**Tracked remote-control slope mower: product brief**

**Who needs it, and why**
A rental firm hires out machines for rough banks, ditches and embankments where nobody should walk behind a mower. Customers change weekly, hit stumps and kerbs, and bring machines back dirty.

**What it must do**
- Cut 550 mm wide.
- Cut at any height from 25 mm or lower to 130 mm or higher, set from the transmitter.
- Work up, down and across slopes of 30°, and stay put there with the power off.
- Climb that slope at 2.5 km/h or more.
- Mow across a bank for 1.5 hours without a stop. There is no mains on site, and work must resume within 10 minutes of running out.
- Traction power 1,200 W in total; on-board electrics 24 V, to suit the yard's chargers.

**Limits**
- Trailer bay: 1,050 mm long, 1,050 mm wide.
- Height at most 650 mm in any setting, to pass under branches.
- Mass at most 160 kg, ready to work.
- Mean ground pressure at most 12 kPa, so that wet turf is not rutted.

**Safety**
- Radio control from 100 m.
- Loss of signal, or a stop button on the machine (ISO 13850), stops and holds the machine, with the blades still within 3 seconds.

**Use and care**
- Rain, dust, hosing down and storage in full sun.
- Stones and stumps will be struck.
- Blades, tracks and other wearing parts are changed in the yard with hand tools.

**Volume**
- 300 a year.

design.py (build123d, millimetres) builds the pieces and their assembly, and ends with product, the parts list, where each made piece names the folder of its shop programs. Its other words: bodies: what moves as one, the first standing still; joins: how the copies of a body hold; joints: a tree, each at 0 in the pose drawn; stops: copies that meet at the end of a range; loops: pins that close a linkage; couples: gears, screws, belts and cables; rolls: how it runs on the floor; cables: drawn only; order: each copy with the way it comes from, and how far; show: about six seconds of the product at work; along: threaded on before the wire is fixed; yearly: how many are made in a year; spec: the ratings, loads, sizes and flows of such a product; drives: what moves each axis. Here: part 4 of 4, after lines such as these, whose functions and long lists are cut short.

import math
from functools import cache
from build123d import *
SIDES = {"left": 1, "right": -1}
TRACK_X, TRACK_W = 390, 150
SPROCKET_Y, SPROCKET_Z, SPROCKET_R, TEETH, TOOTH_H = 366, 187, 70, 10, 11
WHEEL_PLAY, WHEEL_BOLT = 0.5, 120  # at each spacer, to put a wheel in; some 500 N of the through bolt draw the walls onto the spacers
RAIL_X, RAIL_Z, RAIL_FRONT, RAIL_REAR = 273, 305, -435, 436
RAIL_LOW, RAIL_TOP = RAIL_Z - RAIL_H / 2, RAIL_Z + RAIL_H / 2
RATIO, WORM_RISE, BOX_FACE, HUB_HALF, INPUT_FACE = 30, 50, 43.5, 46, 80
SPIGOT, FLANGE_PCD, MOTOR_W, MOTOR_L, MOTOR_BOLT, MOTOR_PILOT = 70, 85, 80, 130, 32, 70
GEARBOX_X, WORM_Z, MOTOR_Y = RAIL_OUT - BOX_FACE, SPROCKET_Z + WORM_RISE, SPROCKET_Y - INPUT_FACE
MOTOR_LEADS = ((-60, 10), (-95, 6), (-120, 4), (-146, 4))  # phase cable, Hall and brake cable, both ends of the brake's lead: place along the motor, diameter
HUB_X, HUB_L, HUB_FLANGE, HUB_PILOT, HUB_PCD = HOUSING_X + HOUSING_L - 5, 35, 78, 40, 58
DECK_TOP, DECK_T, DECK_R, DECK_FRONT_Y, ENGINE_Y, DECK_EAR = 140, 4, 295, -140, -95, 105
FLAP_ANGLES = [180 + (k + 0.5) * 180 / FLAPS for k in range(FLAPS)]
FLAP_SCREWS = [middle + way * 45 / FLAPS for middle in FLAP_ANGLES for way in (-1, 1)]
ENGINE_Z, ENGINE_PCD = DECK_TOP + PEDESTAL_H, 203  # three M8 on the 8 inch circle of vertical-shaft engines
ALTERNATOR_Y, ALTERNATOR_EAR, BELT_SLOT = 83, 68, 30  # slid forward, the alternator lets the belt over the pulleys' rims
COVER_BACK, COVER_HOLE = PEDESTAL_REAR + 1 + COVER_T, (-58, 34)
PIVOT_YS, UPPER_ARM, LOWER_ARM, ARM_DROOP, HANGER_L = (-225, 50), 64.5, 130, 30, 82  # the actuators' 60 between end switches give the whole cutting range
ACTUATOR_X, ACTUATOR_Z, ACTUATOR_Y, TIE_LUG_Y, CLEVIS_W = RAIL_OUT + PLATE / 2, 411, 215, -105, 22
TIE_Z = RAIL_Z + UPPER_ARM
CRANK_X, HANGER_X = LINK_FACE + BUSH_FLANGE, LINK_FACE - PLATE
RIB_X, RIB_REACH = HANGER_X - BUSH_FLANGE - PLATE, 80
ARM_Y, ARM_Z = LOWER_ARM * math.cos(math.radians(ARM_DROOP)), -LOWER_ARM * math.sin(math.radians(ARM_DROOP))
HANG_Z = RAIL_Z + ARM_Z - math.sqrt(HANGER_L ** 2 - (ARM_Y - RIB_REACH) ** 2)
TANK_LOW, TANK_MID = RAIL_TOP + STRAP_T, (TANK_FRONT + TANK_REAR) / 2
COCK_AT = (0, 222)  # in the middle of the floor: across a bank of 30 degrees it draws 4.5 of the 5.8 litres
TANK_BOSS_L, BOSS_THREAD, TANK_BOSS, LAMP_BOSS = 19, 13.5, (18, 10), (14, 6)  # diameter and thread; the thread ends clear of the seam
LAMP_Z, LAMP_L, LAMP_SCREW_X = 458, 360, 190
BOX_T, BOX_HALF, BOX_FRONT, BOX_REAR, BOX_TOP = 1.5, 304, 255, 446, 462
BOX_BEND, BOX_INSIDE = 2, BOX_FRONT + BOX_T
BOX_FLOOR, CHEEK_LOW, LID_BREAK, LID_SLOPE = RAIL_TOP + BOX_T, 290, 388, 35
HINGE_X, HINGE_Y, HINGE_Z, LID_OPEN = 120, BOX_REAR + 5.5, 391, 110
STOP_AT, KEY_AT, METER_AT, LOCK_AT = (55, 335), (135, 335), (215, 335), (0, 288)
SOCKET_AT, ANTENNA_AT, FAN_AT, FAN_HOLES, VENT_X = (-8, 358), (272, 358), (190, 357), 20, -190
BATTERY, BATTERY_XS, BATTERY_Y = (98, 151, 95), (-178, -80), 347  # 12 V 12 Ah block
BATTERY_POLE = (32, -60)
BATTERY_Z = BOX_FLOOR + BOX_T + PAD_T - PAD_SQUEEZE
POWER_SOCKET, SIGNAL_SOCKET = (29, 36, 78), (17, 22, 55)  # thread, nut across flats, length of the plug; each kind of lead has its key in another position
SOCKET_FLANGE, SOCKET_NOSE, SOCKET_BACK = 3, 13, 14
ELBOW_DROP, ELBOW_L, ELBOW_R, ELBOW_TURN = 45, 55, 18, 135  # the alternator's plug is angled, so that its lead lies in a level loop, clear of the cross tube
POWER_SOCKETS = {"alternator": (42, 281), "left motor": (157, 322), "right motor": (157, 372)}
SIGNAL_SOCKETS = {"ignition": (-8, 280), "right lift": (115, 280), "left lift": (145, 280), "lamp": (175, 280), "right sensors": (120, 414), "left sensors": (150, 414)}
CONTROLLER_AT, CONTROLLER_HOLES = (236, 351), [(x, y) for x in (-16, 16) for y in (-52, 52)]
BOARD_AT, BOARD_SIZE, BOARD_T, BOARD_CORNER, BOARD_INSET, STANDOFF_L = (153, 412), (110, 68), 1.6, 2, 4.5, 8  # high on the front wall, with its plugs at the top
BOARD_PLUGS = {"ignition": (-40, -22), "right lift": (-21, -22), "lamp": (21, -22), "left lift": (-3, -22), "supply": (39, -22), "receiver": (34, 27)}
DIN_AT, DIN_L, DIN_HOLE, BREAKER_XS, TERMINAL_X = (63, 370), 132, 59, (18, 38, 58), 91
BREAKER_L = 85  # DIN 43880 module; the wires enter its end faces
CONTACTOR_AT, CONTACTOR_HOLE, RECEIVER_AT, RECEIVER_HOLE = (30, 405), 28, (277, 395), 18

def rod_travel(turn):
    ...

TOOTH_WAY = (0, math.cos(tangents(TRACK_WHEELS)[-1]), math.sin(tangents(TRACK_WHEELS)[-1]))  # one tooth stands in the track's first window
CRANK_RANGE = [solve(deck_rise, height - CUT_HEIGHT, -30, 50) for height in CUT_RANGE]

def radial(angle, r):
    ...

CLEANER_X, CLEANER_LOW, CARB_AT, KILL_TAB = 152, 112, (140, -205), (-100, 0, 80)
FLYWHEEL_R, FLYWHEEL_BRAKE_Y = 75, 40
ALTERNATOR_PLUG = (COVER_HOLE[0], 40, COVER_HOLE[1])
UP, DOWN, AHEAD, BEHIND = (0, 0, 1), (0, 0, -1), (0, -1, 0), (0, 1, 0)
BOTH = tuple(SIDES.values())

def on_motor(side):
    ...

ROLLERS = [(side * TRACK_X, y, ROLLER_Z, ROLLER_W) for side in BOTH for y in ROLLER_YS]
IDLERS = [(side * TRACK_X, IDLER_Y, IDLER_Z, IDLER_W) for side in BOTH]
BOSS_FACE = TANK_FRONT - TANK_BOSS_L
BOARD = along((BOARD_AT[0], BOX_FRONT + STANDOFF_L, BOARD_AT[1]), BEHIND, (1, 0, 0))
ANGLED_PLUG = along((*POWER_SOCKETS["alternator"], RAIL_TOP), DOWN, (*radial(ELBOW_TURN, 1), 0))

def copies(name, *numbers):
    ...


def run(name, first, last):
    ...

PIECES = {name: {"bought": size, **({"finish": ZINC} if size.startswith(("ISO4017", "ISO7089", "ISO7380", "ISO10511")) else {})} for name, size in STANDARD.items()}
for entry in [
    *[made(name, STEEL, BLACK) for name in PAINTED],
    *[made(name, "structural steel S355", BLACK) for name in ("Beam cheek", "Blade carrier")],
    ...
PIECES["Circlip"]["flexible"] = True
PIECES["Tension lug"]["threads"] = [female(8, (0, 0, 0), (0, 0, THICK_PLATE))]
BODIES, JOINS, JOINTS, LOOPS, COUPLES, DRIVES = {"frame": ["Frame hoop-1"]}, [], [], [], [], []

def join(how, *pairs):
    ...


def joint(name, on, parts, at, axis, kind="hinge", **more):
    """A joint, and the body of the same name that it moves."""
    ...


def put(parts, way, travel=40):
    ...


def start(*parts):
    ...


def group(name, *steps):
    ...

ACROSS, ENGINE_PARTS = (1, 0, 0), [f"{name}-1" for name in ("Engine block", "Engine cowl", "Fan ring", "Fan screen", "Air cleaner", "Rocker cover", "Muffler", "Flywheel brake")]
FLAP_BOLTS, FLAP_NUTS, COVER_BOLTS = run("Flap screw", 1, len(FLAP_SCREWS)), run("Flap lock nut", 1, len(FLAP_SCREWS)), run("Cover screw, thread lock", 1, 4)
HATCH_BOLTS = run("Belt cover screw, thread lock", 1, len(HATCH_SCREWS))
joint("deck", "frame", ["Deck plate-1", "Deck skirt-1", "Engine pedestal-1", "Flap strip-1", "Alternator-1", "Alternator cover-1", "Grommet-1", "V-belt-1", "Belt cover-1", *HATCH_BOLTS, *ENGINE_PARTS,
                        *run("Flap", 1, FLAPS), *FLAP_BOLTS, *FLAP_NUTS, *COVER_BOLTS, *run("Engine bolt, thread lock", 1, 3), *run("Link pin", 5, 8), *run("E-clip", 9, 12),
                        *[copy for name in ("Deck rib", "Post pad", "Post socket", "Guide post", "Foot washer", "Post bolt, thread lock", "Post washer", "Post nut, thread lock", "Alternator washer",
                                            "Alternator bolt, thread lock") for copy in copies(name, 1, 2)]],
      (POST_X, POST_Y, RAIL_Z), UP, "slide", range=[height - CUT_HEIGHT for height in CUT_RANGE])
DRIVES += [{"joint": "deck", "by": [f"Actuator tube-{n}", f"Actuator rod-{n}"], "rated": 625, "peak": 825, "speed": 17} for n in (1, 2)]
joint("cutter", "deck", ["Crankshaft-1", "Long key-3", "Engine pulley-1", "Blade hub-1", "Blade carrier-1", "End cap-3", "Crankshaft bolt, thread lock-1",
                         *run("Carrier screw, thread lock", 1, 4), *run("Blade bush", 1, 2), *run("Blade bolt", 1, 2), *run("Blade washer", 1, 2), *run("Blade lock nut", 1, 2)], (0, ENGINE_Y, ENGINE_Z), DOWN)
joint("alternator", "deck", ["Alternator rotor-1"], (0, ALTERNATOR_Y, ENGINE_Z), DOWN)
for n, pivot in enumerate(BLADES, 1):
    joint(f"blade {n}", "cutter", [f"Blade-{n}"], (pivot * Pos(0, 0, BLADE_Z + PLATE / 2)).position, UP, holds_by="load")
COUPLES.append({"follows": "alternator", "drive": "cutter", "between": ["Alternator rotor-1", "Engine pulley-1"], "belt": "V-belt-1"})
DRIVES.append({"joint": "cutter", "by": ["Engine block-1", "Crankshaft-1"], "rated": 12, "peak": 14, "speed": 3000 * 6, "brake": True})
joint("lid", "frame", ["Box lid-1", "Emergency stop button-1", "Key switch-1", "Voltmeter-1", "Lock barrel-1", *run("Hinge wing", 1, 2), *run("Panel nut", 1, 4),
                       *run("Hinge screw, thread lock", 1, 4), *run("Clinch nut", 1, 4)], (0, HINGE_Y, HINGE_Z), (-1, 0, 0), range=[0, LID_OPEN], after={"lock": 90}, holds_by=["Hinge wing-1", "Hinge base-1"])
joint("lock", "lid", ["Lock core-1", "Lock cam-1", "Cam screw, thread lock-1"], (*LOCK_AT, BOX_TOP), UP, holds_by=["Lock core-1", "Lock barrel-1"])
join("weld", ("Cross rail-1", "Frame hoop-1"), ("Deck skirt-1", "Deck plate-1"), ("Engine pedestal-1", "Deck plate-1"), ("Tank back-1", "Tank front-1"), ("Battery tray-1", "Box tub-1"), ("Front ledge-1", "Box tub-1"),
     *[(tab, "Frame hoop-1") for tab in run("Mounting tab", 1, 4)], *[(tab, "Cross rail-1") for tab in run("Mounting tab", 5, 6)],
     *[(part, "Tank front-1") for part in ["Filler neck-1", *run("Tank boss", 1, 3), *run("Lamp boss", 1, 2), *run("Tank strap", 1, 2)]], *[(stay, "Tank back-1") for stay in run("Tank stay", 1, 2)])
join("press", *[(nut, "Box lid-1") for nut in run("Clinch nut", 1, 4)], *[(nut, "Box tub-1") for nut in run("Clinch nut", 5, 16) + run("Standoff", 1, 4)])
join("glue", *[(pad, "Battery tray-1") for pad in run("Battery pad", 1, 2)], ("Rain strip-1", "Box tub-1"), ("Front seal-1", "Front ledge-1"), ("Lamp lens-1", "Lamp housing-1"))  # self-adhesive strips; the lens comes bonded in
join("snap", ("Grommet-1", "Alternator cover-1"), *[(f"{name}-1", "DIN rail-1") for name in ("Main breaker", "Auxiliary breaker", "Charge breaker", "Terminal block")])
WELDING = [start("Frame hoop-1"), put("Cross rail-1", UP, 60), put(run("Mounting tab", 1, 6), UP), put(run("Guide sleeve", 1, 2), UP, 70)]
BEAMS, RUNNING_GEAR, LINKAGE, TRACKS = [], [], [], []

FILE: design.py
for n, (name, side) in enumerate(SIDES.items(), 1):
    out, inward, pair, four = (side, 0, 0), (-side, 0, 0), (2 * n - 1, 2 * n), range(4 * n - 3, 4 * n + 1)
    beam, cheeks, plate, track = f"Track beam-{n}", copies("Beam cheek", *pair), f"Drive plate-{n}", f"Track-{n}"
    join("weld", (f"Front leg-{n}", "Frame hoop-1"), (f"Leg foot-{n}", f"Front leg-{n}"), (f"Leg foot-{n}", cheeks[0]), ("Cross tube-1", cheeks[0]), *[(cheek, beam) for cheek in cheeks], (plate, "Frame hoop-1"),
         (plate, "Cross tube-1"), (f"Guide sleeve-{n}", "Frame hoop-1"), (f"Tie lug-{n}", f"Tie bar-{n}"), (f"Deck rib-{n}", "Deck plate-1"),
         *[(f"Drive gusset-{n}", part) for part in (plate, "Cross tube-1", cheeks[0])], (f"Post pad-{n}", "Deck plate-1"), (f"Post pad-{n}", f"Deck rib-{n}"),
         (f"Box cheek-{n}", "Box tub-1"), (f"Lid ledge-{n}", f"Box cheek-{n}"),
         *[weld for k in pair for weld in ((f"Pivot boss-{k}", "Frame hoop-1"), (f"Fork plate-{k}", beam), (f"Tension lug-{k}", f"Fork plate-{k}"))])
    join("glue", (f"Lid seal-{n}", f"Lid ledge-{n}"))
    join("snap", (f"Circlip-{n}", f"Bearing housing-{n}"))
    join("press", (f"Shaft bearing 2RS inner ring-{n}", f"Drive shaft-{n}"), (f"Rail plug-{n}", "Frame hoop-1"), (f"Guide bush-{n}", f"Guide sleeve-{n}"), *[(f"Tie plug-{k}", f"Tie bar-{n}") for k in pair])
    WELDING += [put(copies("Pivot boss", *pair), out, 60), put(plate, out), put(f"Front leg-{n}", DOWN), put(f"Leg foot-{n}", out)]
    BEAMS += [group(f"{name} beam", start(beam), put(cheeks[0], inward), put(cheeks[1], out), put(copies("Fork plate", *pair), UP, 60), put(copies("Tension lug", *pair), UP)), put(f"@{name} beam", out, 60),
              put(f"Drive gusset-{n}", BEHIND, 160)]

    # Wheels: two sealed bearings on a hollow axle, which one bolt clamps between the walls of the beam or the fork.
    for k, wheel, shaft, (*at, _) in [*[(k, f"Road roller-{k}", f"Roller axle-{k}", ROLLERS[k - 1]) for k in range(3 * n - 2, 3 * n + 1)], (6 + n, f"Idler-{n}", f"Idler axle-{n}", IDLERS[n - 1])]:
        title, ends = f"{name} idler" if k > 6 else f"{name} roller {k - 3 * n + 3}", ((2 * k - 1, ACROSS), (2 * k, (-1, 0, 0)))
        joint(title, "frame", [wheel, *copies("Wheel bearing 2RS outer ring", 2 * k - 1, 2 * k)], at, ACROSS)
        COUPLES.append({"follows": title, "drive": f"{name} sprocket", "between": [wheel, f"Sprocket-{n}"], "belt": track})
        join("press", *[(f"Wheel bearing 2RS outer ring-{end}", wheel) for end, _ in ends])
        first, second = (put([f"Wheel bearing 2RS inner ring-{end}", f"Wheel bearing 2RS outer ring-{end}"], way) for end, way in ends)
        RUNNING_GEAR += [group(title, start(wheel), first, put(shaft, ends[1][1], 120), second, *[put(f"Wheel spacer-{end}", way) for end, way in ends]),
                         put(f"@{title}", AHEAD if k > 6 else DOWN, 120)]
        RUNNING_GEAR += [put(f"Tension block-{end - 12}", way, 20) for end, way in ends if k > 6]
        RUNNING_GEAR += [group(f"{title} bolt", start(f"Wheel bolt-{k}"), put(f"Wheel washer-{k}", inward, WHEEL_BOLT + 5)), put(f"@{title} bolt", out, WHEEL_BOLT + 10),
                         put(f"Wheel washer-{8 + k}", inward, 20), put(f"Wheel lock nut-{k}", inward, 20)]

    # Track drive: motor, worm, keyed shaft and sprocket. The worm does not lock itself: without current the brake holds, 39 N m at the sprocket and more with the worm's friction
    sprocket_screws = copies("Sprocket screw, thread lock", *four)
    joint(f"{name} sprocket", "frame", [f"{part}-{n}" for part in ("Sprocket", "Sprocket hub", "Drive shaft", "Worm wheel", "Long key", "Short key", "Shaft bearing 2RS inner ring",
                                                                    "End cap", "Shaft bolt, thread lock")] + sprocket_screws, (side * TRACK_X, SPROCKET_Y, SPROCKET_Z), ACROSS)
    joint(f"{name} rotor", "frame", [f"Motor rotor-{n}", f"Brake disc-{n}", f"Worm-{n}"], on_motor(side).position, BEHIND)
    COUPLES.append({"follows": f"{name} rotor", "drive": f"{name} sprocket", "ratio": RATIO, "between": [f"Worm-{n}", f"Worm wheel-{n}"], "unit": True})
    DRIVES.append({"joint": f"{name} sprocket", "by": [f"Motor stator-{n}", f"Motor rotor-{n}"], "rated": 43, "peak": 95, "speed": 3000 * 6 / RATIO, "brake": True})
    RUNNING_GEAR += [
        group(f"{name} gearmotor", start(f"Worm box-{n}", f"Worm wheel-{n}", f"Worm-{n}"), put([f"{part}-{n}" for part in ("Drive motor", "Motor stator", "Motor rotor", "Motor brake", "Brake disc")], AHEAD, 50),
              put(copies("Motor screw, thread lock", *four), AHEAD, 140)),
        put(f"@{name} gearmotor", inward, 60), put(f"Bearing housing-{n}", out, 120), put(copies("Housing screw, thread lock", *four), out),
        group(f"{name} shaft", start(f"Drive shaft-{n}"), put(f"Long key-{n}", TOOTH_WAY, 20)), put(f"@{name} shaft", out, 200),
        put([f"Shaft bearing 2RS inner ring-{n}", f"Shaft bearing 2RS outer ring-{n}"], out, 60), put(f"Circlip-{n}", out, 60), put(f"Short key-{n}", TOOTH_WAY, 20),
        group(f"{name} sprocket", start(f"Sprocket hub-{n}"), put(f"Sprocket-{n}", out), put(sprocket_screws, out)),
        {"put": [f"@{name} sprocket"], "path": [[side * (HUB_L + 1), 0, 0], [0, 160, 0]]},
        put(f"End cap-{n}", out, 20), put(f"Shaft bolt, thread lock-{n}", out)]
    TRACKS += [{"put": [track], "in_place": "wound"}]  # the endless track is levered on from the side, with the idler slid back

    # Lift: the actuator pushes the tie bar, which turns both cranks; hangers carry the deck. The end switches end the range, and bring the two sides level again.
    for k, y, end in zip(pair, PIVOT_YS, ("front", "rear")):
        crank, hanger, bushes, hanger_bush = f"{name} {end} crank", f"{name} {end} hanger", run("Link bush", 3 * k - 2, 3 * k), f"Link bush-{12 + k}"
        joint(crank, "frame", [f"Bell crank-{k}", *bushes], (side * CRANK_X, y, RAIL_Z), ACROSS, range=CRANK_RANGE)
        joint(hanger, crank, [f"Hanger-{k}", hanger_bush, f"Link pin-{k}", f"E-clip-{4 + k}"], (side * CRANK_X, y + ARM_Y, RAIL_Z + ARM_Z), ACROSS)
        LOOPS.append({"between": [hanger, "deck"], "at": [side * HANGER_X, y + RIB_REACH, HANG_Z], "axis": list(ACROSS)})
        join("press", (hanger_bush, f"Hanger-{k}"), *[(bush, f"Bell crank-{k}") for bush in bushes])
        LINKAGE += [group(hanger, start(f"Hanger-{k}"), put(hanger_bush, inward, 20)),
                    group(crank, start(f"Bell crank-{k}"), put(bushes, inward, 20), put(f"@{hanger}", inward, 20), put(f"Link pin-{k}", inward, 30), put(f"E-clip-{4 + k}", AHEAD, 20)),
                    put(f"@{crank}", out, 25), put(f"Pivot pin-{k}", out, 70), put(f"E-clip-{k}", AHEAD, 20), put(f"Link pin-{4 + k}", inward, 25), put(f"E-clip-{8 + k}", UP, 20)]
    rod_pin, eye_pin = (4 + k for k in pair)
    joint(f"{name} tie bar", f"{name} front crank", [f"Tie bar-{n}", f"Tie lug-{n}", *copies("Tie plug", *pair), *copies("Tie pin", *pair), *copies("E-clip", *[12 + k for k in pair])],
          (side * CRANK_X, PIVOT_YS[0], TIE_Z), ACROSS)
    joint(f"{name} actuator", "frame", [f"Actuator head-{n}", f"Actuator cap-{n}", f"Actuator tube-{n}", f"Tie pin-{eye_pin}", f"E-clip-{12 + eye_pin}"], (side * ACTUATOR_X, ACTUATOR_Y, ACTUATOR_Z), ACROSS)
    joint(f"{name} lift", f"{name} actuator", [f"Actuator rod-{n}", f"Tie pin-{rod_pin}", f"E-clip-{12 + rod_pin}"], (side * ACTUATOR_X, 0, ACTUATOR_Z), AHEAD, "slide",
          range=[rod_travel(turn) for turn in CRANK_RANGE])
    LOOPS += [{"between": [f"{name} tie bar", f"{name} rear crank"], "at": [side * CRANK_X, PIVOT_YS[1], TIE_Z], "axis": list(ACROSS)},
              {"between": [f"{name} lift", f"{name} tie bar"], "at": [side * ACTUATOR_X, TIE_LUG_Y, ACTUATOR_Z], "axis": list(ACROSS)}]
    LINKAGE += [group(f"{name} tie bar", start(f"Tie bar-{n}"), put(f"Tie lug-{n}", UP), put(f"Tie plug-{pair[0]}", AHEAD, 20), put(f"Tie plug-{pair[1]}", BEHIND, 20)),
                put(f"@{name} tie bar", UP, 60), put(copies("Tie pin", *pair), out), put(copies("E-clip", *[12 + k for k in pair]), UP, 20),
                put([f"Actuator {part}-{n}" for part in ("head", "cap", "tube", "rod")], UP, 60), put(copies("Tie pin", rod_pin, eye_pin), out),
                put(copies("E-clip", 12 + rod_pin, 12 + eye_pin), UP, 20)]

DECK = group(
    "deck", start("Deck plate-1"), put("Deck skirt-1", DOWN), put(["Engine pedestal-1", *run("Deck rib", 1, 2)], UP), put(run("Post pad", 1, 2), UP),
    *[put(f"Flap-{k}", (*radial(angle, 1), 0), 20) for k, angle in enumerate(FLAP_ANGLES, 1)], put("Flap strip-1", AHEAD, 60),
    *[put(screw, (*radial(angle, 1), 0), 20) for screw, angle in zip(FLAP_BOLTS, FLAP_SCREWS)], *[put(nut, (*radial(angle, -1), 0), 20) for nut, angle in zip(FLAP_NUTS, FLAP_SCREWS)],
    group("engine", start(*ENGINE_PARTS, "Crankshaft-1"), put("Long key-3", ACROSS, 20)), put("@engine", UP, 120), put(run("Engine bolt, thread lock", 1, 3), DOWN, 60),
    {"put": ["Alternator-1", "Alternator rotor-1"], "path": [[0, 12, 0], [0, 0, 140]]}, put(run("Alternator washer", 1, 2), DOWN, 60), put(run("Alternator bolt, thread lock", 1, 2), DOWN, 60),
    put("Engine pulley-1", DOWN, 120), {"put": ["V-belt-1"], "in_place": "wound"},  # from below through the deck's opening, rolled over the rims with the alternator slid forward
    put("Belt cover-1", DOWN, 90), put(HATCH_BOLTS, DOWN, 20),
    put("Blade hub-1", DOWN, 90), put("End cap-3", DOWN, 20), put("Crankshaft bolt, thread lock-1", DOWN, 60),
    group("cover", start("Alternator cover-1"), put("Grommet-1", BEHIND, 20)), put("@cover", BEHIND, 140), put(COVER_BOLTS, UP, 20))
BLADE_SET = group("blades", start("Blade carrier-1"), put(run("Blade", 1, 2), DOWN, 20), put(run("Blade bush", 1, 2), DOWN, 20), put(run("Blade bolt", 1, 2), DOWN),
                  put(run("Blade washer", 1, 2), UP, 30), put(run("Blade lock nut", 1, 2), UP, 30))
TANK = group(
    "tank", start("Tank front-1"), put("Tank back-1", BEHIND, 90), put("Filler neck-1", UP), put([*run("Tank boss", 2, 3), *run("Lamp boss", 1, 2)], AHEAD), put(run("Tank stay", 1, 2), BEHIND),
    put(["Tank boss-1", *run("Tank strap", 1, 2)], DOWN), put("Fuel cock-1", DOWN), put("Fuel gauge-1", AHEAD), put(run("Banjo bolt", 1, 2), AHEAD), put("Fuel cap-1", UP))
POWER, SIGNAL = ([run(f"{kind} {part}", 1, len(sockets)) for part in ("socket", "socket nut", "plug")] for kind, sockets in (("Power", POWER_SOCKETS), ("Signal", SIGNAL_SOCKETS)))
BOX = group(
    "box", start("Box tub-1"), put("Box cheek-1", ACROSS), put("Box cheek-2", (-1, 0, 0)), put(run("Lid ledge", 1, 2), UP, 60), put("Battery tray-1", UP, 150), put("Front ledge-1", UP),
    put(run("Clinch nut", 5, 8) + run("Standoff", 1, 4), AHEAD, 20), put(run("Clinch nut", 9, 16), DOWN, 20), put(run("Lid seal", 1, 2), UP, 60), put("Front seal-1", UP),
    put(POWER[0] + SIGNAL[0], DOWN, 20), {"put": POWER[1][:1] + SIGNAL[1][:4], "path": [[0, 0, 20], [0, 20, 0], [0, 0, 130]]}, put(POWER[1][1:] + SIGNAL[1][4:], UP, 150),
    put(["Charging socket-1", "Antenna-1"], BEHIND), {"put": run("Panel nut", 5, 6), "path": [[0, -30, 0], [-30, 0, 0], [0, 0, 150]]},
    put("Box fan-1", UP, 120), put(run("Filter grille", 1, 2), BEHIND, 20), put(run("Fan screw", 1, 4) + run("Vent screw", 1, 4), BEHIND, 30), {"put": run("Grille lock nut", 1, 8), "path": [[0, -12, 0], [0, 0, 140]]},
    {"put": ["Relay board-1", "Contactor-1", "Receiver-1"], "path": [[0, 30, 0], [-20, 0, 0], [0, 0, 100]]}, {"put": run("Board screw, thread lock", 1, 4), "path": [[0, 40, 0], [0, 0, 100]]},
    put(run("Box screw, nylon patch", 9, 12), AHEAD, 20),
    put(["DIN rail-1", "Motor controller-1"], UP, 150), put(run("Box screw, nylon patch", 3, 8), UP, 150),
    put(["Main breaker-1", "Auxiliary breaker-1", "Charge breaker-1", "Terminal block-1"], UP, 150), put("Rain strip-1", AHEAD, 5))
LID = group(
    "lid", start("Box lid-1"), put(run("Clinch nut", 1, 4), AHEAD, 20), put(["Emergency stop button-1", "Key switch-1", "Voltmeter-1", "Lock barrel-1", "Lock core-1"], UP, 60), put(run("Panel nut", 1, 4), DOWN, 60),
    put("Lock cam-1", DOWN, 20), put("Cam screw, thread lock-1", DOWN, 20), put(run("Hinge base", 1, 2) + run("Hinge wing", 1, 2), BEHIND, 20), put(run("Hinge screw, thread lock", 1, 4), BEHIND, 20))
# The screws of bearing housings, idlers, post feet, alternator and tank stay loose until shaft, track, post, belt and box have lined them up;
ORDER = [
    *WELDING, put("Cross tube-1", DOWN), *BEAMS, put(run("Rail plug", 1, 2), BEHIND, 20), put(run("Guide bush", 1, 2), UP),
    *RUNNING_GEAR, *[group(f"tensioner {k}", start(f"Tension screw-{k}"), put(f"Tension lock nut-{k}", AHEAD, 75)) for k in range(1, 5)], put([f"@tensioner {k}" for k in range(1, 5)], BEHIND, 55),
    DECK, put("@deck", DOWN, 450), put("Post socket-1", (-1, 0, 0), 30), put("Post socket-2", ACROSS, 30), put(run("Guide post", 1, 2), UP, 220),
    put(run("Foot washer", 1, 2), DOWN, 100), put(run("Post bolt, thread lock", 1, 2), DOWN, 100), put(run("Post washer", 1, 2), UP, 30), put(run("Post nut, thread lock", 1, 2), UP, 30),
    *LINKAGE, *TRACKS, TANK, put("@tank", UP, 200), put(run("Mounting washer", 1, 2), UP, 20), put(run("Mounting bolt, thread lock", 1, 2), UP, 200),
    put(["Lamp housing-1", "Lamp lens-1"], UP, 80), put(run("Lamp screw, thread lock", 1, 2), AHEAD), BOX, put("@box", UP, 220),
    put(run("Mounting washer", 3, 6), UP, 20), put(run("Mounting bolt, thread lock", 3, 6), UP, 160), put(run("Mounting washer", 7, 8), BEHIND, 20), put(run("Stay bolt, thread lock", 1, 2), BEHIND, 20),
    put(["Angled power plug-1", *run("Power plug", 1, len(POWER_SOCKETS) - 1), *SIGNAL[2]], DOWN, 20),
    put(run("Battery pad", 1, 2), UP, 150), put("Battery-1", UP, 150), put("Battery-2", UP, 150), put("Battery clamp-1", UP, 150), put(run("Box screw, nylon patch", 1, 2), UP, 150),
    LID, {"put": ["@lid"], "path": [[0, 4.7, 0], [0, 0, 120]]}, put(run("Hinge screw, thread lock", 5, 8), BEHIND, 20),
    BLADE_SET, put("@blades", DOWN, 60), put(run("Carrier screw, thread lock", 1, 4), DOWN, 30)]


def cable(d, finish, *stretches, bend=3.2):
    """Each stretch is a body and the corners of the way on it, rounded at so many diameters; between two stretches the cable hangs free."""
    through = []
    for body, *corners in stretches:
        points = [Vector(p) for p in corners]
        ways = [(b - a).normalized() for a, b in zip(points, points[1:])]
        stops = [(points[0], ways[0])]
        for corner, before, after in zip(points[1:], ways, ways[1:]):
            back = bend * d * math.tan(math.radians(before.get_angle(after) / 2))
            stops += [(corner - before * back, before), (corner + after * back, after)]
        through += [[body, list(at), list(way)] for at, way in stops + [(points[-1], ways[-1])]]
    return {"d": d, "finish": finish, "through": through}


def arch(a, b, top):
    """Up from one terminal, across, and down to another."""
    return [a, (*a[:2], top), (*b[:2], top), b]


def plug(name):
    return tuple((BOARD * Pos(*BOARD_PLUGS[name], BOARD_T)).position)


def inlet(name, dx=0):
    """Where the wires meet a floor socket, inside the box."""
    x, y = {**POWER_SOCKETS, **SIGNAL_SOCKETS}[name]
    return x + dx, y, RAIL_TOP + SOCKET_BACK


def outlet(name, drop):
    """From the cord grip of a socket's plug straight down."""
    x, y, _ = inlet(name)
    z = RAIL_TOP - SOCKET_FLANGE - (POWER_SOCKET if name in POWER_SOCKETS else SIGNAL_SOCKET)[2]
    return [(x, y, z), (x, y, z - drop)]


def pigtail(name):
    """From a plug on the board down to the socket of the same name."""
    (x, y, z), end = plug(name), inlet(name)
    return cable(3, GREY, ("frame", (x, y, z), (x, y + 32, z), (end[0], y + 32, 372), (*end[:2], 354), end))


def pole(battery, side, dx=0, dy=0):
    return BATTERY_XS[battery] + side * BATTERY_POLE[0] + dx, BATTERY_Y + BATTERY_POLE[1] + dy, BATTERY_Z + BATTERY[2] + 8


def motor_lead(side, lead):
    return side * (GEARBOX_X - MOTOR_W / 2 - 12), MOTOR_Y + MOTOR_LEADS[lead][0], WORM_Z


def lift_lead(side, name):
    head, (plugged, low) = (side * ACTUATOR_X, ACTUATOR_Y - 60), outlet(f"{name} lift", 18)
    across = [(232, 249.5, 290)] if side > 0 else [(-30, 247, 290), (-65, 247, LOOM_Z), (-232, 249.5, LOOM_Z)]
    return cable(5, GREY, ("frame", plugged, low, (low[0], 246, low[2]), (low[0], 246, 290), *across, (side * 232, 249.5, 342),
                           (side * 270, 249.5, 342), (side * 270, 200, 342)), (f"{name} actuator", (*head, ACTUATOR_Z - 26), (*head, ACTUATOR_Z - 22)))


def brake_lead(side):
    a, b = motor_lead(side, 2), motor_lead(side, 3)
    return cable(4, DARK, ("frame", a, (a[0] - side * 14, *a[1:]), (b[0] - side * 14, *b[1:]), b))


def from_lid(x, y, z, dip):
    """Down from a terminal in the lid, and back under its roof to where the wire hangs over the hinge."""
    return [(x, y, z), (x, y, dip), (x, 360, dip), (x, 380, 450), (x, 415, 432)]


def minus(dx, y):
    return TERMINAL_X - 12 + dx, y, TERMINAL_Z


def stop_rail(dx, y):
    return TERMINAL_X + 12 + dx, y, TERMINAL_Z


def controller(x, row):
    """A terminal of its front (-1) or rear (1) row."""
    return x, CONTROLLER_AT[1] + 36 * row, BOX_FLOOR + 46


def breaker(x, end, z=0, out=24.5):
    """Out of a breaker's front (-1) or rear (1) face, as far as the first bend."""
    return [(x, DIN_AT[1] + end * (BREAKER_L / 2 + run), ENTRY_Z + z) for run in (0, out)]


# Supply: two 12 V 12 Ah batteries in series, 24 V, behind the main breaker, 63 A, which switches everything off.
# Charging: the alternator, up to 45 A, goes through the charge breaker, 50 A, straight to the battery's plus, so that the battery always buffers it.
#   It carries both tracks up the rated bank of 30 degrees (44 A), and the batteries add the peaks. Its 27.6 V are the blocks' float voltage, at which they limit their own current.
#   The socket charges through the auxiliary breaker.
# Power rail, 60 A rated and 125 A peak, 10 mm2: main breaker, contactor, motor controller, and nothing else.
#   The controller's two bridges reach each track motor by a phase cable (3 x 4 mm2) and a cable of seven cores for Hall sensors and brake.
# Control rail, 10 A, 1 mm2: auxiliary breaker (on a 10 mm2 link from the main breaker), key switch; voltmeter and fan hang behind the key.
# Stop rail, 7.5 A: from the key through the stop button's NC contact to one pole of the terminal block; the other pole is minus. It feeds
#   the contactor's coil; the controller's two brake outputs (0.3 A each), which free the track brakes only while the motors are driven;
#   and the relay board, which reverses both actuators (2.5 A each), switches the lamp bar (0.75 A), holds the flywheel brake off (0.5 A) and gives the receiver 5 V.
# Stop button, key or a breaker take the stop rail away, and motors that run on cannot feed it: the contactor opens, all three brakes close,
#   and the board's ignition relay falls back and earths the magneto. The stop button's NO contact also earths the magneto directly.
# The receiver sends drive and steering pulses to the controller, and lift, lamp and engine stop to the board; without signal all go to stop.
RED, DARK, GREY = "red rubber", "black rubber", "dark grey rubber"
ENTRY_Z, TERMINAL_Z, POLE_Z = BOX_FLOOR + 32, BOX_FLOOR + 44, pole(0, 1)[2]
MAIN_X, CHARGE_X, AUXILIARY_X = BREAKER_XS
STUD_Y, STUD_Z, COIL_Y, COIL_Z = BOX_INSIDE + 44, CONTACTOR_AT[1] - 8, BOX_INSIDE + 40, CONTACTOR_AT[1] + 10
RECEIVER_Y, KEY_Z, STOP_Z, HOSE_Z = BOX_INSIDE + 16, BOX_TOP - 38, BOX_TOP - 42, TANK_LOW - TANK_BOSS_L - 14
KILL_Z, OUTLET_Z = ENGINE_Z + KILL_TAB[2], ENGINE_Z + COVER_HOLE[1]
LOOM_Z = 309  # the right lift's lead and the ignition's cross close under the box, above the alternator's loop
SLACK_LOOP = [*[tuple((ANGLED_PLUG * Pos(run, 0, ELBOW_DROP)).position) for run in (ELBOW_L, 2 * ELBOW_L)], (-92, 322, 222), (-87, 286, 216)]  # 290 from plug to grommet: it bends on a radius of 50 or more at every cutting height
CABLES = [
    cable(6, DARK, ("frame", pole(0, 1, dx=6), pole(1, -1, dx=-6))),  # series link
    cable(6, RED, ("frame", pole(1, 1, dx=6), pole(1, 1, dx=27), (-21, 437, 398), (MAIN_X, 437, 398), *breaker(MAIN_X, 1)[::-1])),  # battery plus to the main breaker
    cable(5, RED, ("frame", pole(1, 1, dy=6), pole(1, 1, dy=38), (-8, 350, POLE_Z), (-8, 437, 412), (CHARGE_X, 437, 412), *breaker(CHARGE_X, 1)[::-1])),  # battery plus to the charge breaker
    cable(6, DARK, ("frame", pole(0, -1, dy=6), pole(0, -1, dy=104), (*minus(0, 391)[:2], POLE_Z), minus(0, 391))),  # battery minus
    cable(6, RED, ("frame", *breaker(MAIN_X, -1, 4, 27), (MAIN_X, STUD_Y, STUD_Z - 4))),  # main breaker to contactor
    cable(6, RED, ("frame", *breaker(MAIN_X, -1, -4, 20), *breaker(AUXILIARY_X, -1, -4, 20)[::-1])),  # main breaker to auxiliary breaker
    cable(6, RED, ("frame", (CONTACTOR_AT[0] + 16, STUD_Y, STUD_Z), (80, STUD_Y, STUD_Z), (*controller(195, -1)[:2], STUD_Z), controller(195, -1))),  # contactor to controller
    cable(6, DARK, ("frame", *arch(minus(4, 366), controller(215, -1), 407))),  # controller minus
    cable(5, RED, ("frame", inlet("alternator", -4), (*inlet("alternator", -4)[:2], ENTRY_Z + 4), breaker(CHARGE_X, -1, 4)[0])),  # alternator plus to the charge breaker
    cable(5, DARK, ("frame", inlet("alternator", 5), (*inlet("alternator", 5)[:2], 366), (76, 313, 366), (76, 313, 400), (*minus(-3, 350)[:2], 400), minus(-3, 350))),  # alternator minus
    cable(8, DARK, ("frame", *arch(controller(245, 1), inlet("left motor"), 399))),  # left phases to their socket
    cable(8, DARK, ("frame", *arch(controller(212, 1), inlet("right motor"), 399))),  # right phases
    cable(4, GREY, ("frame", controller(275, 1), (*controller(275, 1)[:2], 392), (240, 414, 392), (*inlet("left sensors")[:2], 392), inlet("left sensors"))),  # left Hall sensors and brake
    cable(4, GREY, ("frame", *arch(controller(228, 1), inlet("right sensors"), 410))),  # right Hall sensors and brake
    *[pigtail(name) for name in ("left lift", "right lift", "lamp")],
    cable(3, GREY, ("frame", plug("ignition"), (113, 309, 434), (-8, 309, 426), (-8, 309, 366), (*inlet("ignition", 2)[:2], 354), inlet("ignition", 2))),  # magneto, engine earth and flywheel brake
    cable(2.5, RED, ("frame", *breaker(AUXILIARY_X, 1, 3, 12), (AUXILIARY_X, 424.5, 408), (75, 424.5, 408)), ("lid", *from_lid(KEY_AT[0] - 5, KEY_AT[1] + 3, KEY_Z, 414)[::-1])),  # auxiliary breaker to key switch
    cable(2.5, RED, ("lid", *arch((KEY_AT[0] - 3, KEY_AT[1] - 5, KEY_Z), (STOP_AT[0] + 5, STOP_AT[1] - 5, STOP_Z), 411))),  # key to the stop button's NC contact
    cable(2.5, RED, ("lid", *from_lid(STOP_AT[0] + 5, STOP_AT[1] + 5, STOP_Z, 411)), ("frame", (103, 420, 414), (*stop_rail(0, 390)[:2], 400), stop_rail(0, 390))),  # NC contact to the stop rail
    cable(3, DARK, ("lid", *from_lid(STOP_AT[0] - 6, STOP_AT[1], STOP_Z, 410)),
          ("frame", (4, 415, 404), (-12, 415, 404), (-14, 315, 404), (-14, 315, 362), (*inlet("ignition", -3)[:2], 350), inlet("ignition", -3))),  # NO contact across magneto and engine earth
    cable(2.5, RED, ("frame", stop_rail(-6, 350), (*stop_rail(-6, 350)[:2], 388), (97, 316, 388), (97, 316, COIL_Z - 8), (42, 316, COIL_Z), (42, COIL_Y, COIL_Z))),  # stop rail to the coil
    cable(2.5, DARK, ("frame", (18, COIL_Y, COIL_Z), (18, 322, COIL_Z), (70, 322, 406), (*minus(-8, 361)[:2], 406), minus(-8, 361))),  # coil to minus
    cable(2.5, RED, ("frame", *arch(stop_rail(4, 372), controller(255, -1), 412))),  # stop rail to the brake outputs
    cable(2.5, RED, ("frame", stop_rail(6, 350), (*stop_rail(6, 350)[:2], 386), (109, 320, 386), (109, 320, 434), (plug("supply")[0] - 2, 310, 434), (plug("supply")[0] - 2, *plug("supply")[1:]))),  # stop rail to the board
    cable(2.5, DARK, ("frame", minus(7, 350), (*minus(7, 350)[:2], 386), (86, 321, 386), (86, 321, 440), (plug("supply")[0] + 3, 314, 440), (plug("supply")[0] + 3, 290, 434), (plug("supply")[0] + 3, *plug("supply")[1:]))),  # board to minus
    cable(2.5, RED, ("lid", *arch((KEY_AT[0] + 5, KEY_AT[1] - 3, KEY_Z), (METER_AT[0] - 5, METER_AT[1] - 3, KEY_Z), 415))),  # key to voltmeter
    cable(2.5, DARK, ("lid", *from_lid(METER_AT[0] + 5, METER_AT[1] + 3, KEY_Z, 415)), ("frame", (150, 416, 418), (minus(7, 0)[0], 404, 418), (*minus(7, 380)[:2], 400), minus(7, 380))),  # voltmeter to minus
    cable(2.5, RED, ("lid", *from_lid(KEY_AT[0] + 4, KEY_AT[1] + 5, KEY_Z, 415)), ("frame", (165, 430, 404), (FAN_AT[0] + 15, 439, 404), (FAN_AT[0] + 15, 439, FAN_AT[1] + 25))),  # key to fan
    cable(2.5, DARK, ("frame", (FAN_AT[0] - 15, 439, FAN_AT[1] + 25), (FAN_AT[0] - 15, 439, 394), (90, 425, 394), (*minus(9, 393)[:2], 386), minus(9, 393))),  # fan to minus
    cable(2.5, RED, ("frame", (SOCKET_AT[0] + 4, BOX_REAR - 26, SOCKET_AT[1]), (SOCKET_AT[0] + 4, 408, SOCKET_AT[1]), (SOCKET_AT[0] + 4, 408, 386), (10, 421, 386), (AUXILIARY_X - 5, 421, 386),
                     *breaker(AUXILIARY_X - 5, 1, -3, 8.5)[::-1])),  # charging socket, plus
    cable(2.5, DARK, ("frame", (SOCKET_AT[0] - 4, BOX_REAR - 26, SOCKET_AT[1]), (SOCKET_AT[0] - 4, 398, SOCKET_AT[1]), (SOCKET_AT[0] - 4, 398, 392), (70, 398, 392), (*minus(-9, 382)[:2], 384), minus(-9, 382))),  # and minus
    cable(3, GREY, ("frame", (RECEIVER_AT[0], RECEIVER_Y, RECEIVER_AT[1]), (*controller(RECEIVER_AT[0], -1)[:2], RECEIVER_AT[1]), controller(RECEIVER_AT[0], -1))),  # pulses to the controller
    cable(3, GREY, ("frame", (RECEIVER_AT[0] - 10, RECEIVER_Y, 388), (RECEIVER_AT[0] - 10, 294, 388), (plug("receiver")[0], 294, plug("receiver")[2]), plug("receiver"))),  # pulses to the board, 5 V back
    cable(2, DARK, ("frame", (RECEIVER_AT[0] + 10, RECEIVER_Y, 402), (RECEIVER_AT[0] + 10, 400, 392), (ANTENNA_AT[0], 418, ANTENNA_AT[1]), (ANTENNA_AT[0], BOX_REAR - 16, ANTENNA_AT[1]))),  # coax

    cable(10, DARK, ("frame", *outlet("left motor", 50), (140, *motor_lead(1, 0)[1:]), motor_lead(1, 0))),  # left motor
    cable(10, DARK, ("frame", *outlet("right motor", 40), (-140, 372, WORM_Z), (-140, *motor_lead(-1, 0)[1:]), motor_lead(-1, 0))),  # right motor
    cable(6, GREY, ("frame", *outlet("left sensors", 24), (122, 400, 243), (122, *motor_lead(1, 1)[1:]), motor_lead(1, 1))),  # left Hall sensors and brake
    cable(6, GREY, ("frame", *outlet("right sensors", 22), (-165, 385, 252), (-165, motor_lead(-1, 1)[1], 252), motor_lead(-1, 1))),  # right Hall sensors and brake
    *[brake_lead(side) for side in BOTH],
    *[lift_lead(side, name) for name, side in SIDES.items()],
    cable(5, GREY, ("frame", *outlet("lamp", 21), (172, 230, 258), (172, BOSS_FACE - 7, 296), (172, BOSS_FACE - 7, LAMP_Z - 13))),  # lamp bar
    cable(6, DARK, ("frame", *outlet("ignition", 20), (-48, 280, 247), (-48, 280, LOOM_Z + 6), (-124, 266, LOOM_Z + 6), (-124, 262, 280)),
          ("deck", (-128, 130, 200), (-128, ENGINE_Y, 200), (-128, ENGINE_Y, KILL_Z), (KILL_TAB[0], ENGINE_Y, KILL_Z))),  # magneto, engine earth and flywheel brake
    cable(3, DARK, ("deck", (-96, ENGINE_Y + 8, KILL_Z), (-96, ENGINE_Y + FLYWHEEL_BRAKE_Y - 16.5, KILL_Z))),  # on to the brake's solenoid
    cable(12, DARK, ("frame", *SLACK_LOOP), ("deck", (COVER_HOLE[0], COVER_BACK + 6, OUTLET_Z), (COVER_HOLE[0], ALTERNATOR_Y + ALTERNATOR_PLUG[1], OUTLET_Z)), bend=4.2),  # alternator, 2 x 6 mm2, fine-stranded
    cable(9, DARK, ("frame", (18, COCK_AT[1], HOSE_Z), (70, COCK_AT[1], HOSE_Z), (128, 165, HOSE_Z), (128, 140, HOSE_Z)),
          ("deck", (208, -60, ENGINE_Z + 56), (208, ENGINE_Y + CARB_AT[1] + 20, ENGINE_Z + 56), (CARB_AT[0] + 30, ENGINE_Y + CARB_AT[1] + 20, ENGINE_Z + 56))),  # fuel hose
]

product = {
    "name": "Tracked remote-control slope mower",
    "yearly": 300,
    "pieces": PIECES,
    "bodies": BODIES,
    "joins": JOINS,
    "joints": JOINTS,
    "stops": [{"joint": "lid", "at": 0, "between": ["Box lid-1", "Box tub-1"]}, {"joint": "lid", "at": LID_OPEN, "between": ["Hinge wing-1", "Hinge base-1"]}],
    "loops": LOOPS,
    "couples": COUPLES,
    "drives": DRIVES,
    "rolls": {"along": list(AHEAD), "wheels": [[f"{name} sprocket", f"Track-{n}"] for n, name in enumerate(SIDES, 1)]},
    "cables": CABLES,
    "order": ORDER,
    "show": [{"move": {"deck": 88}, "seconds": 1.5}, {"move": {"roll": 400}, "seconds": 1.5},
             {"move": {"deck": -25, "cutter": 720}, "seconds": 1.5}, {"move": {"roll": 900, "cutter": 3600}, "seconds": 2, "steady": True}],
    "spec": {"size": [930, 910, None], "grams": 137000, "volts": 24, "watts": 1200,
             "loads": [*[{"joint": f"{name} sprocket", "newton_metres": 50} for name in SIDES], {"joint": "cutter", "newton_metres": 14}]},
}
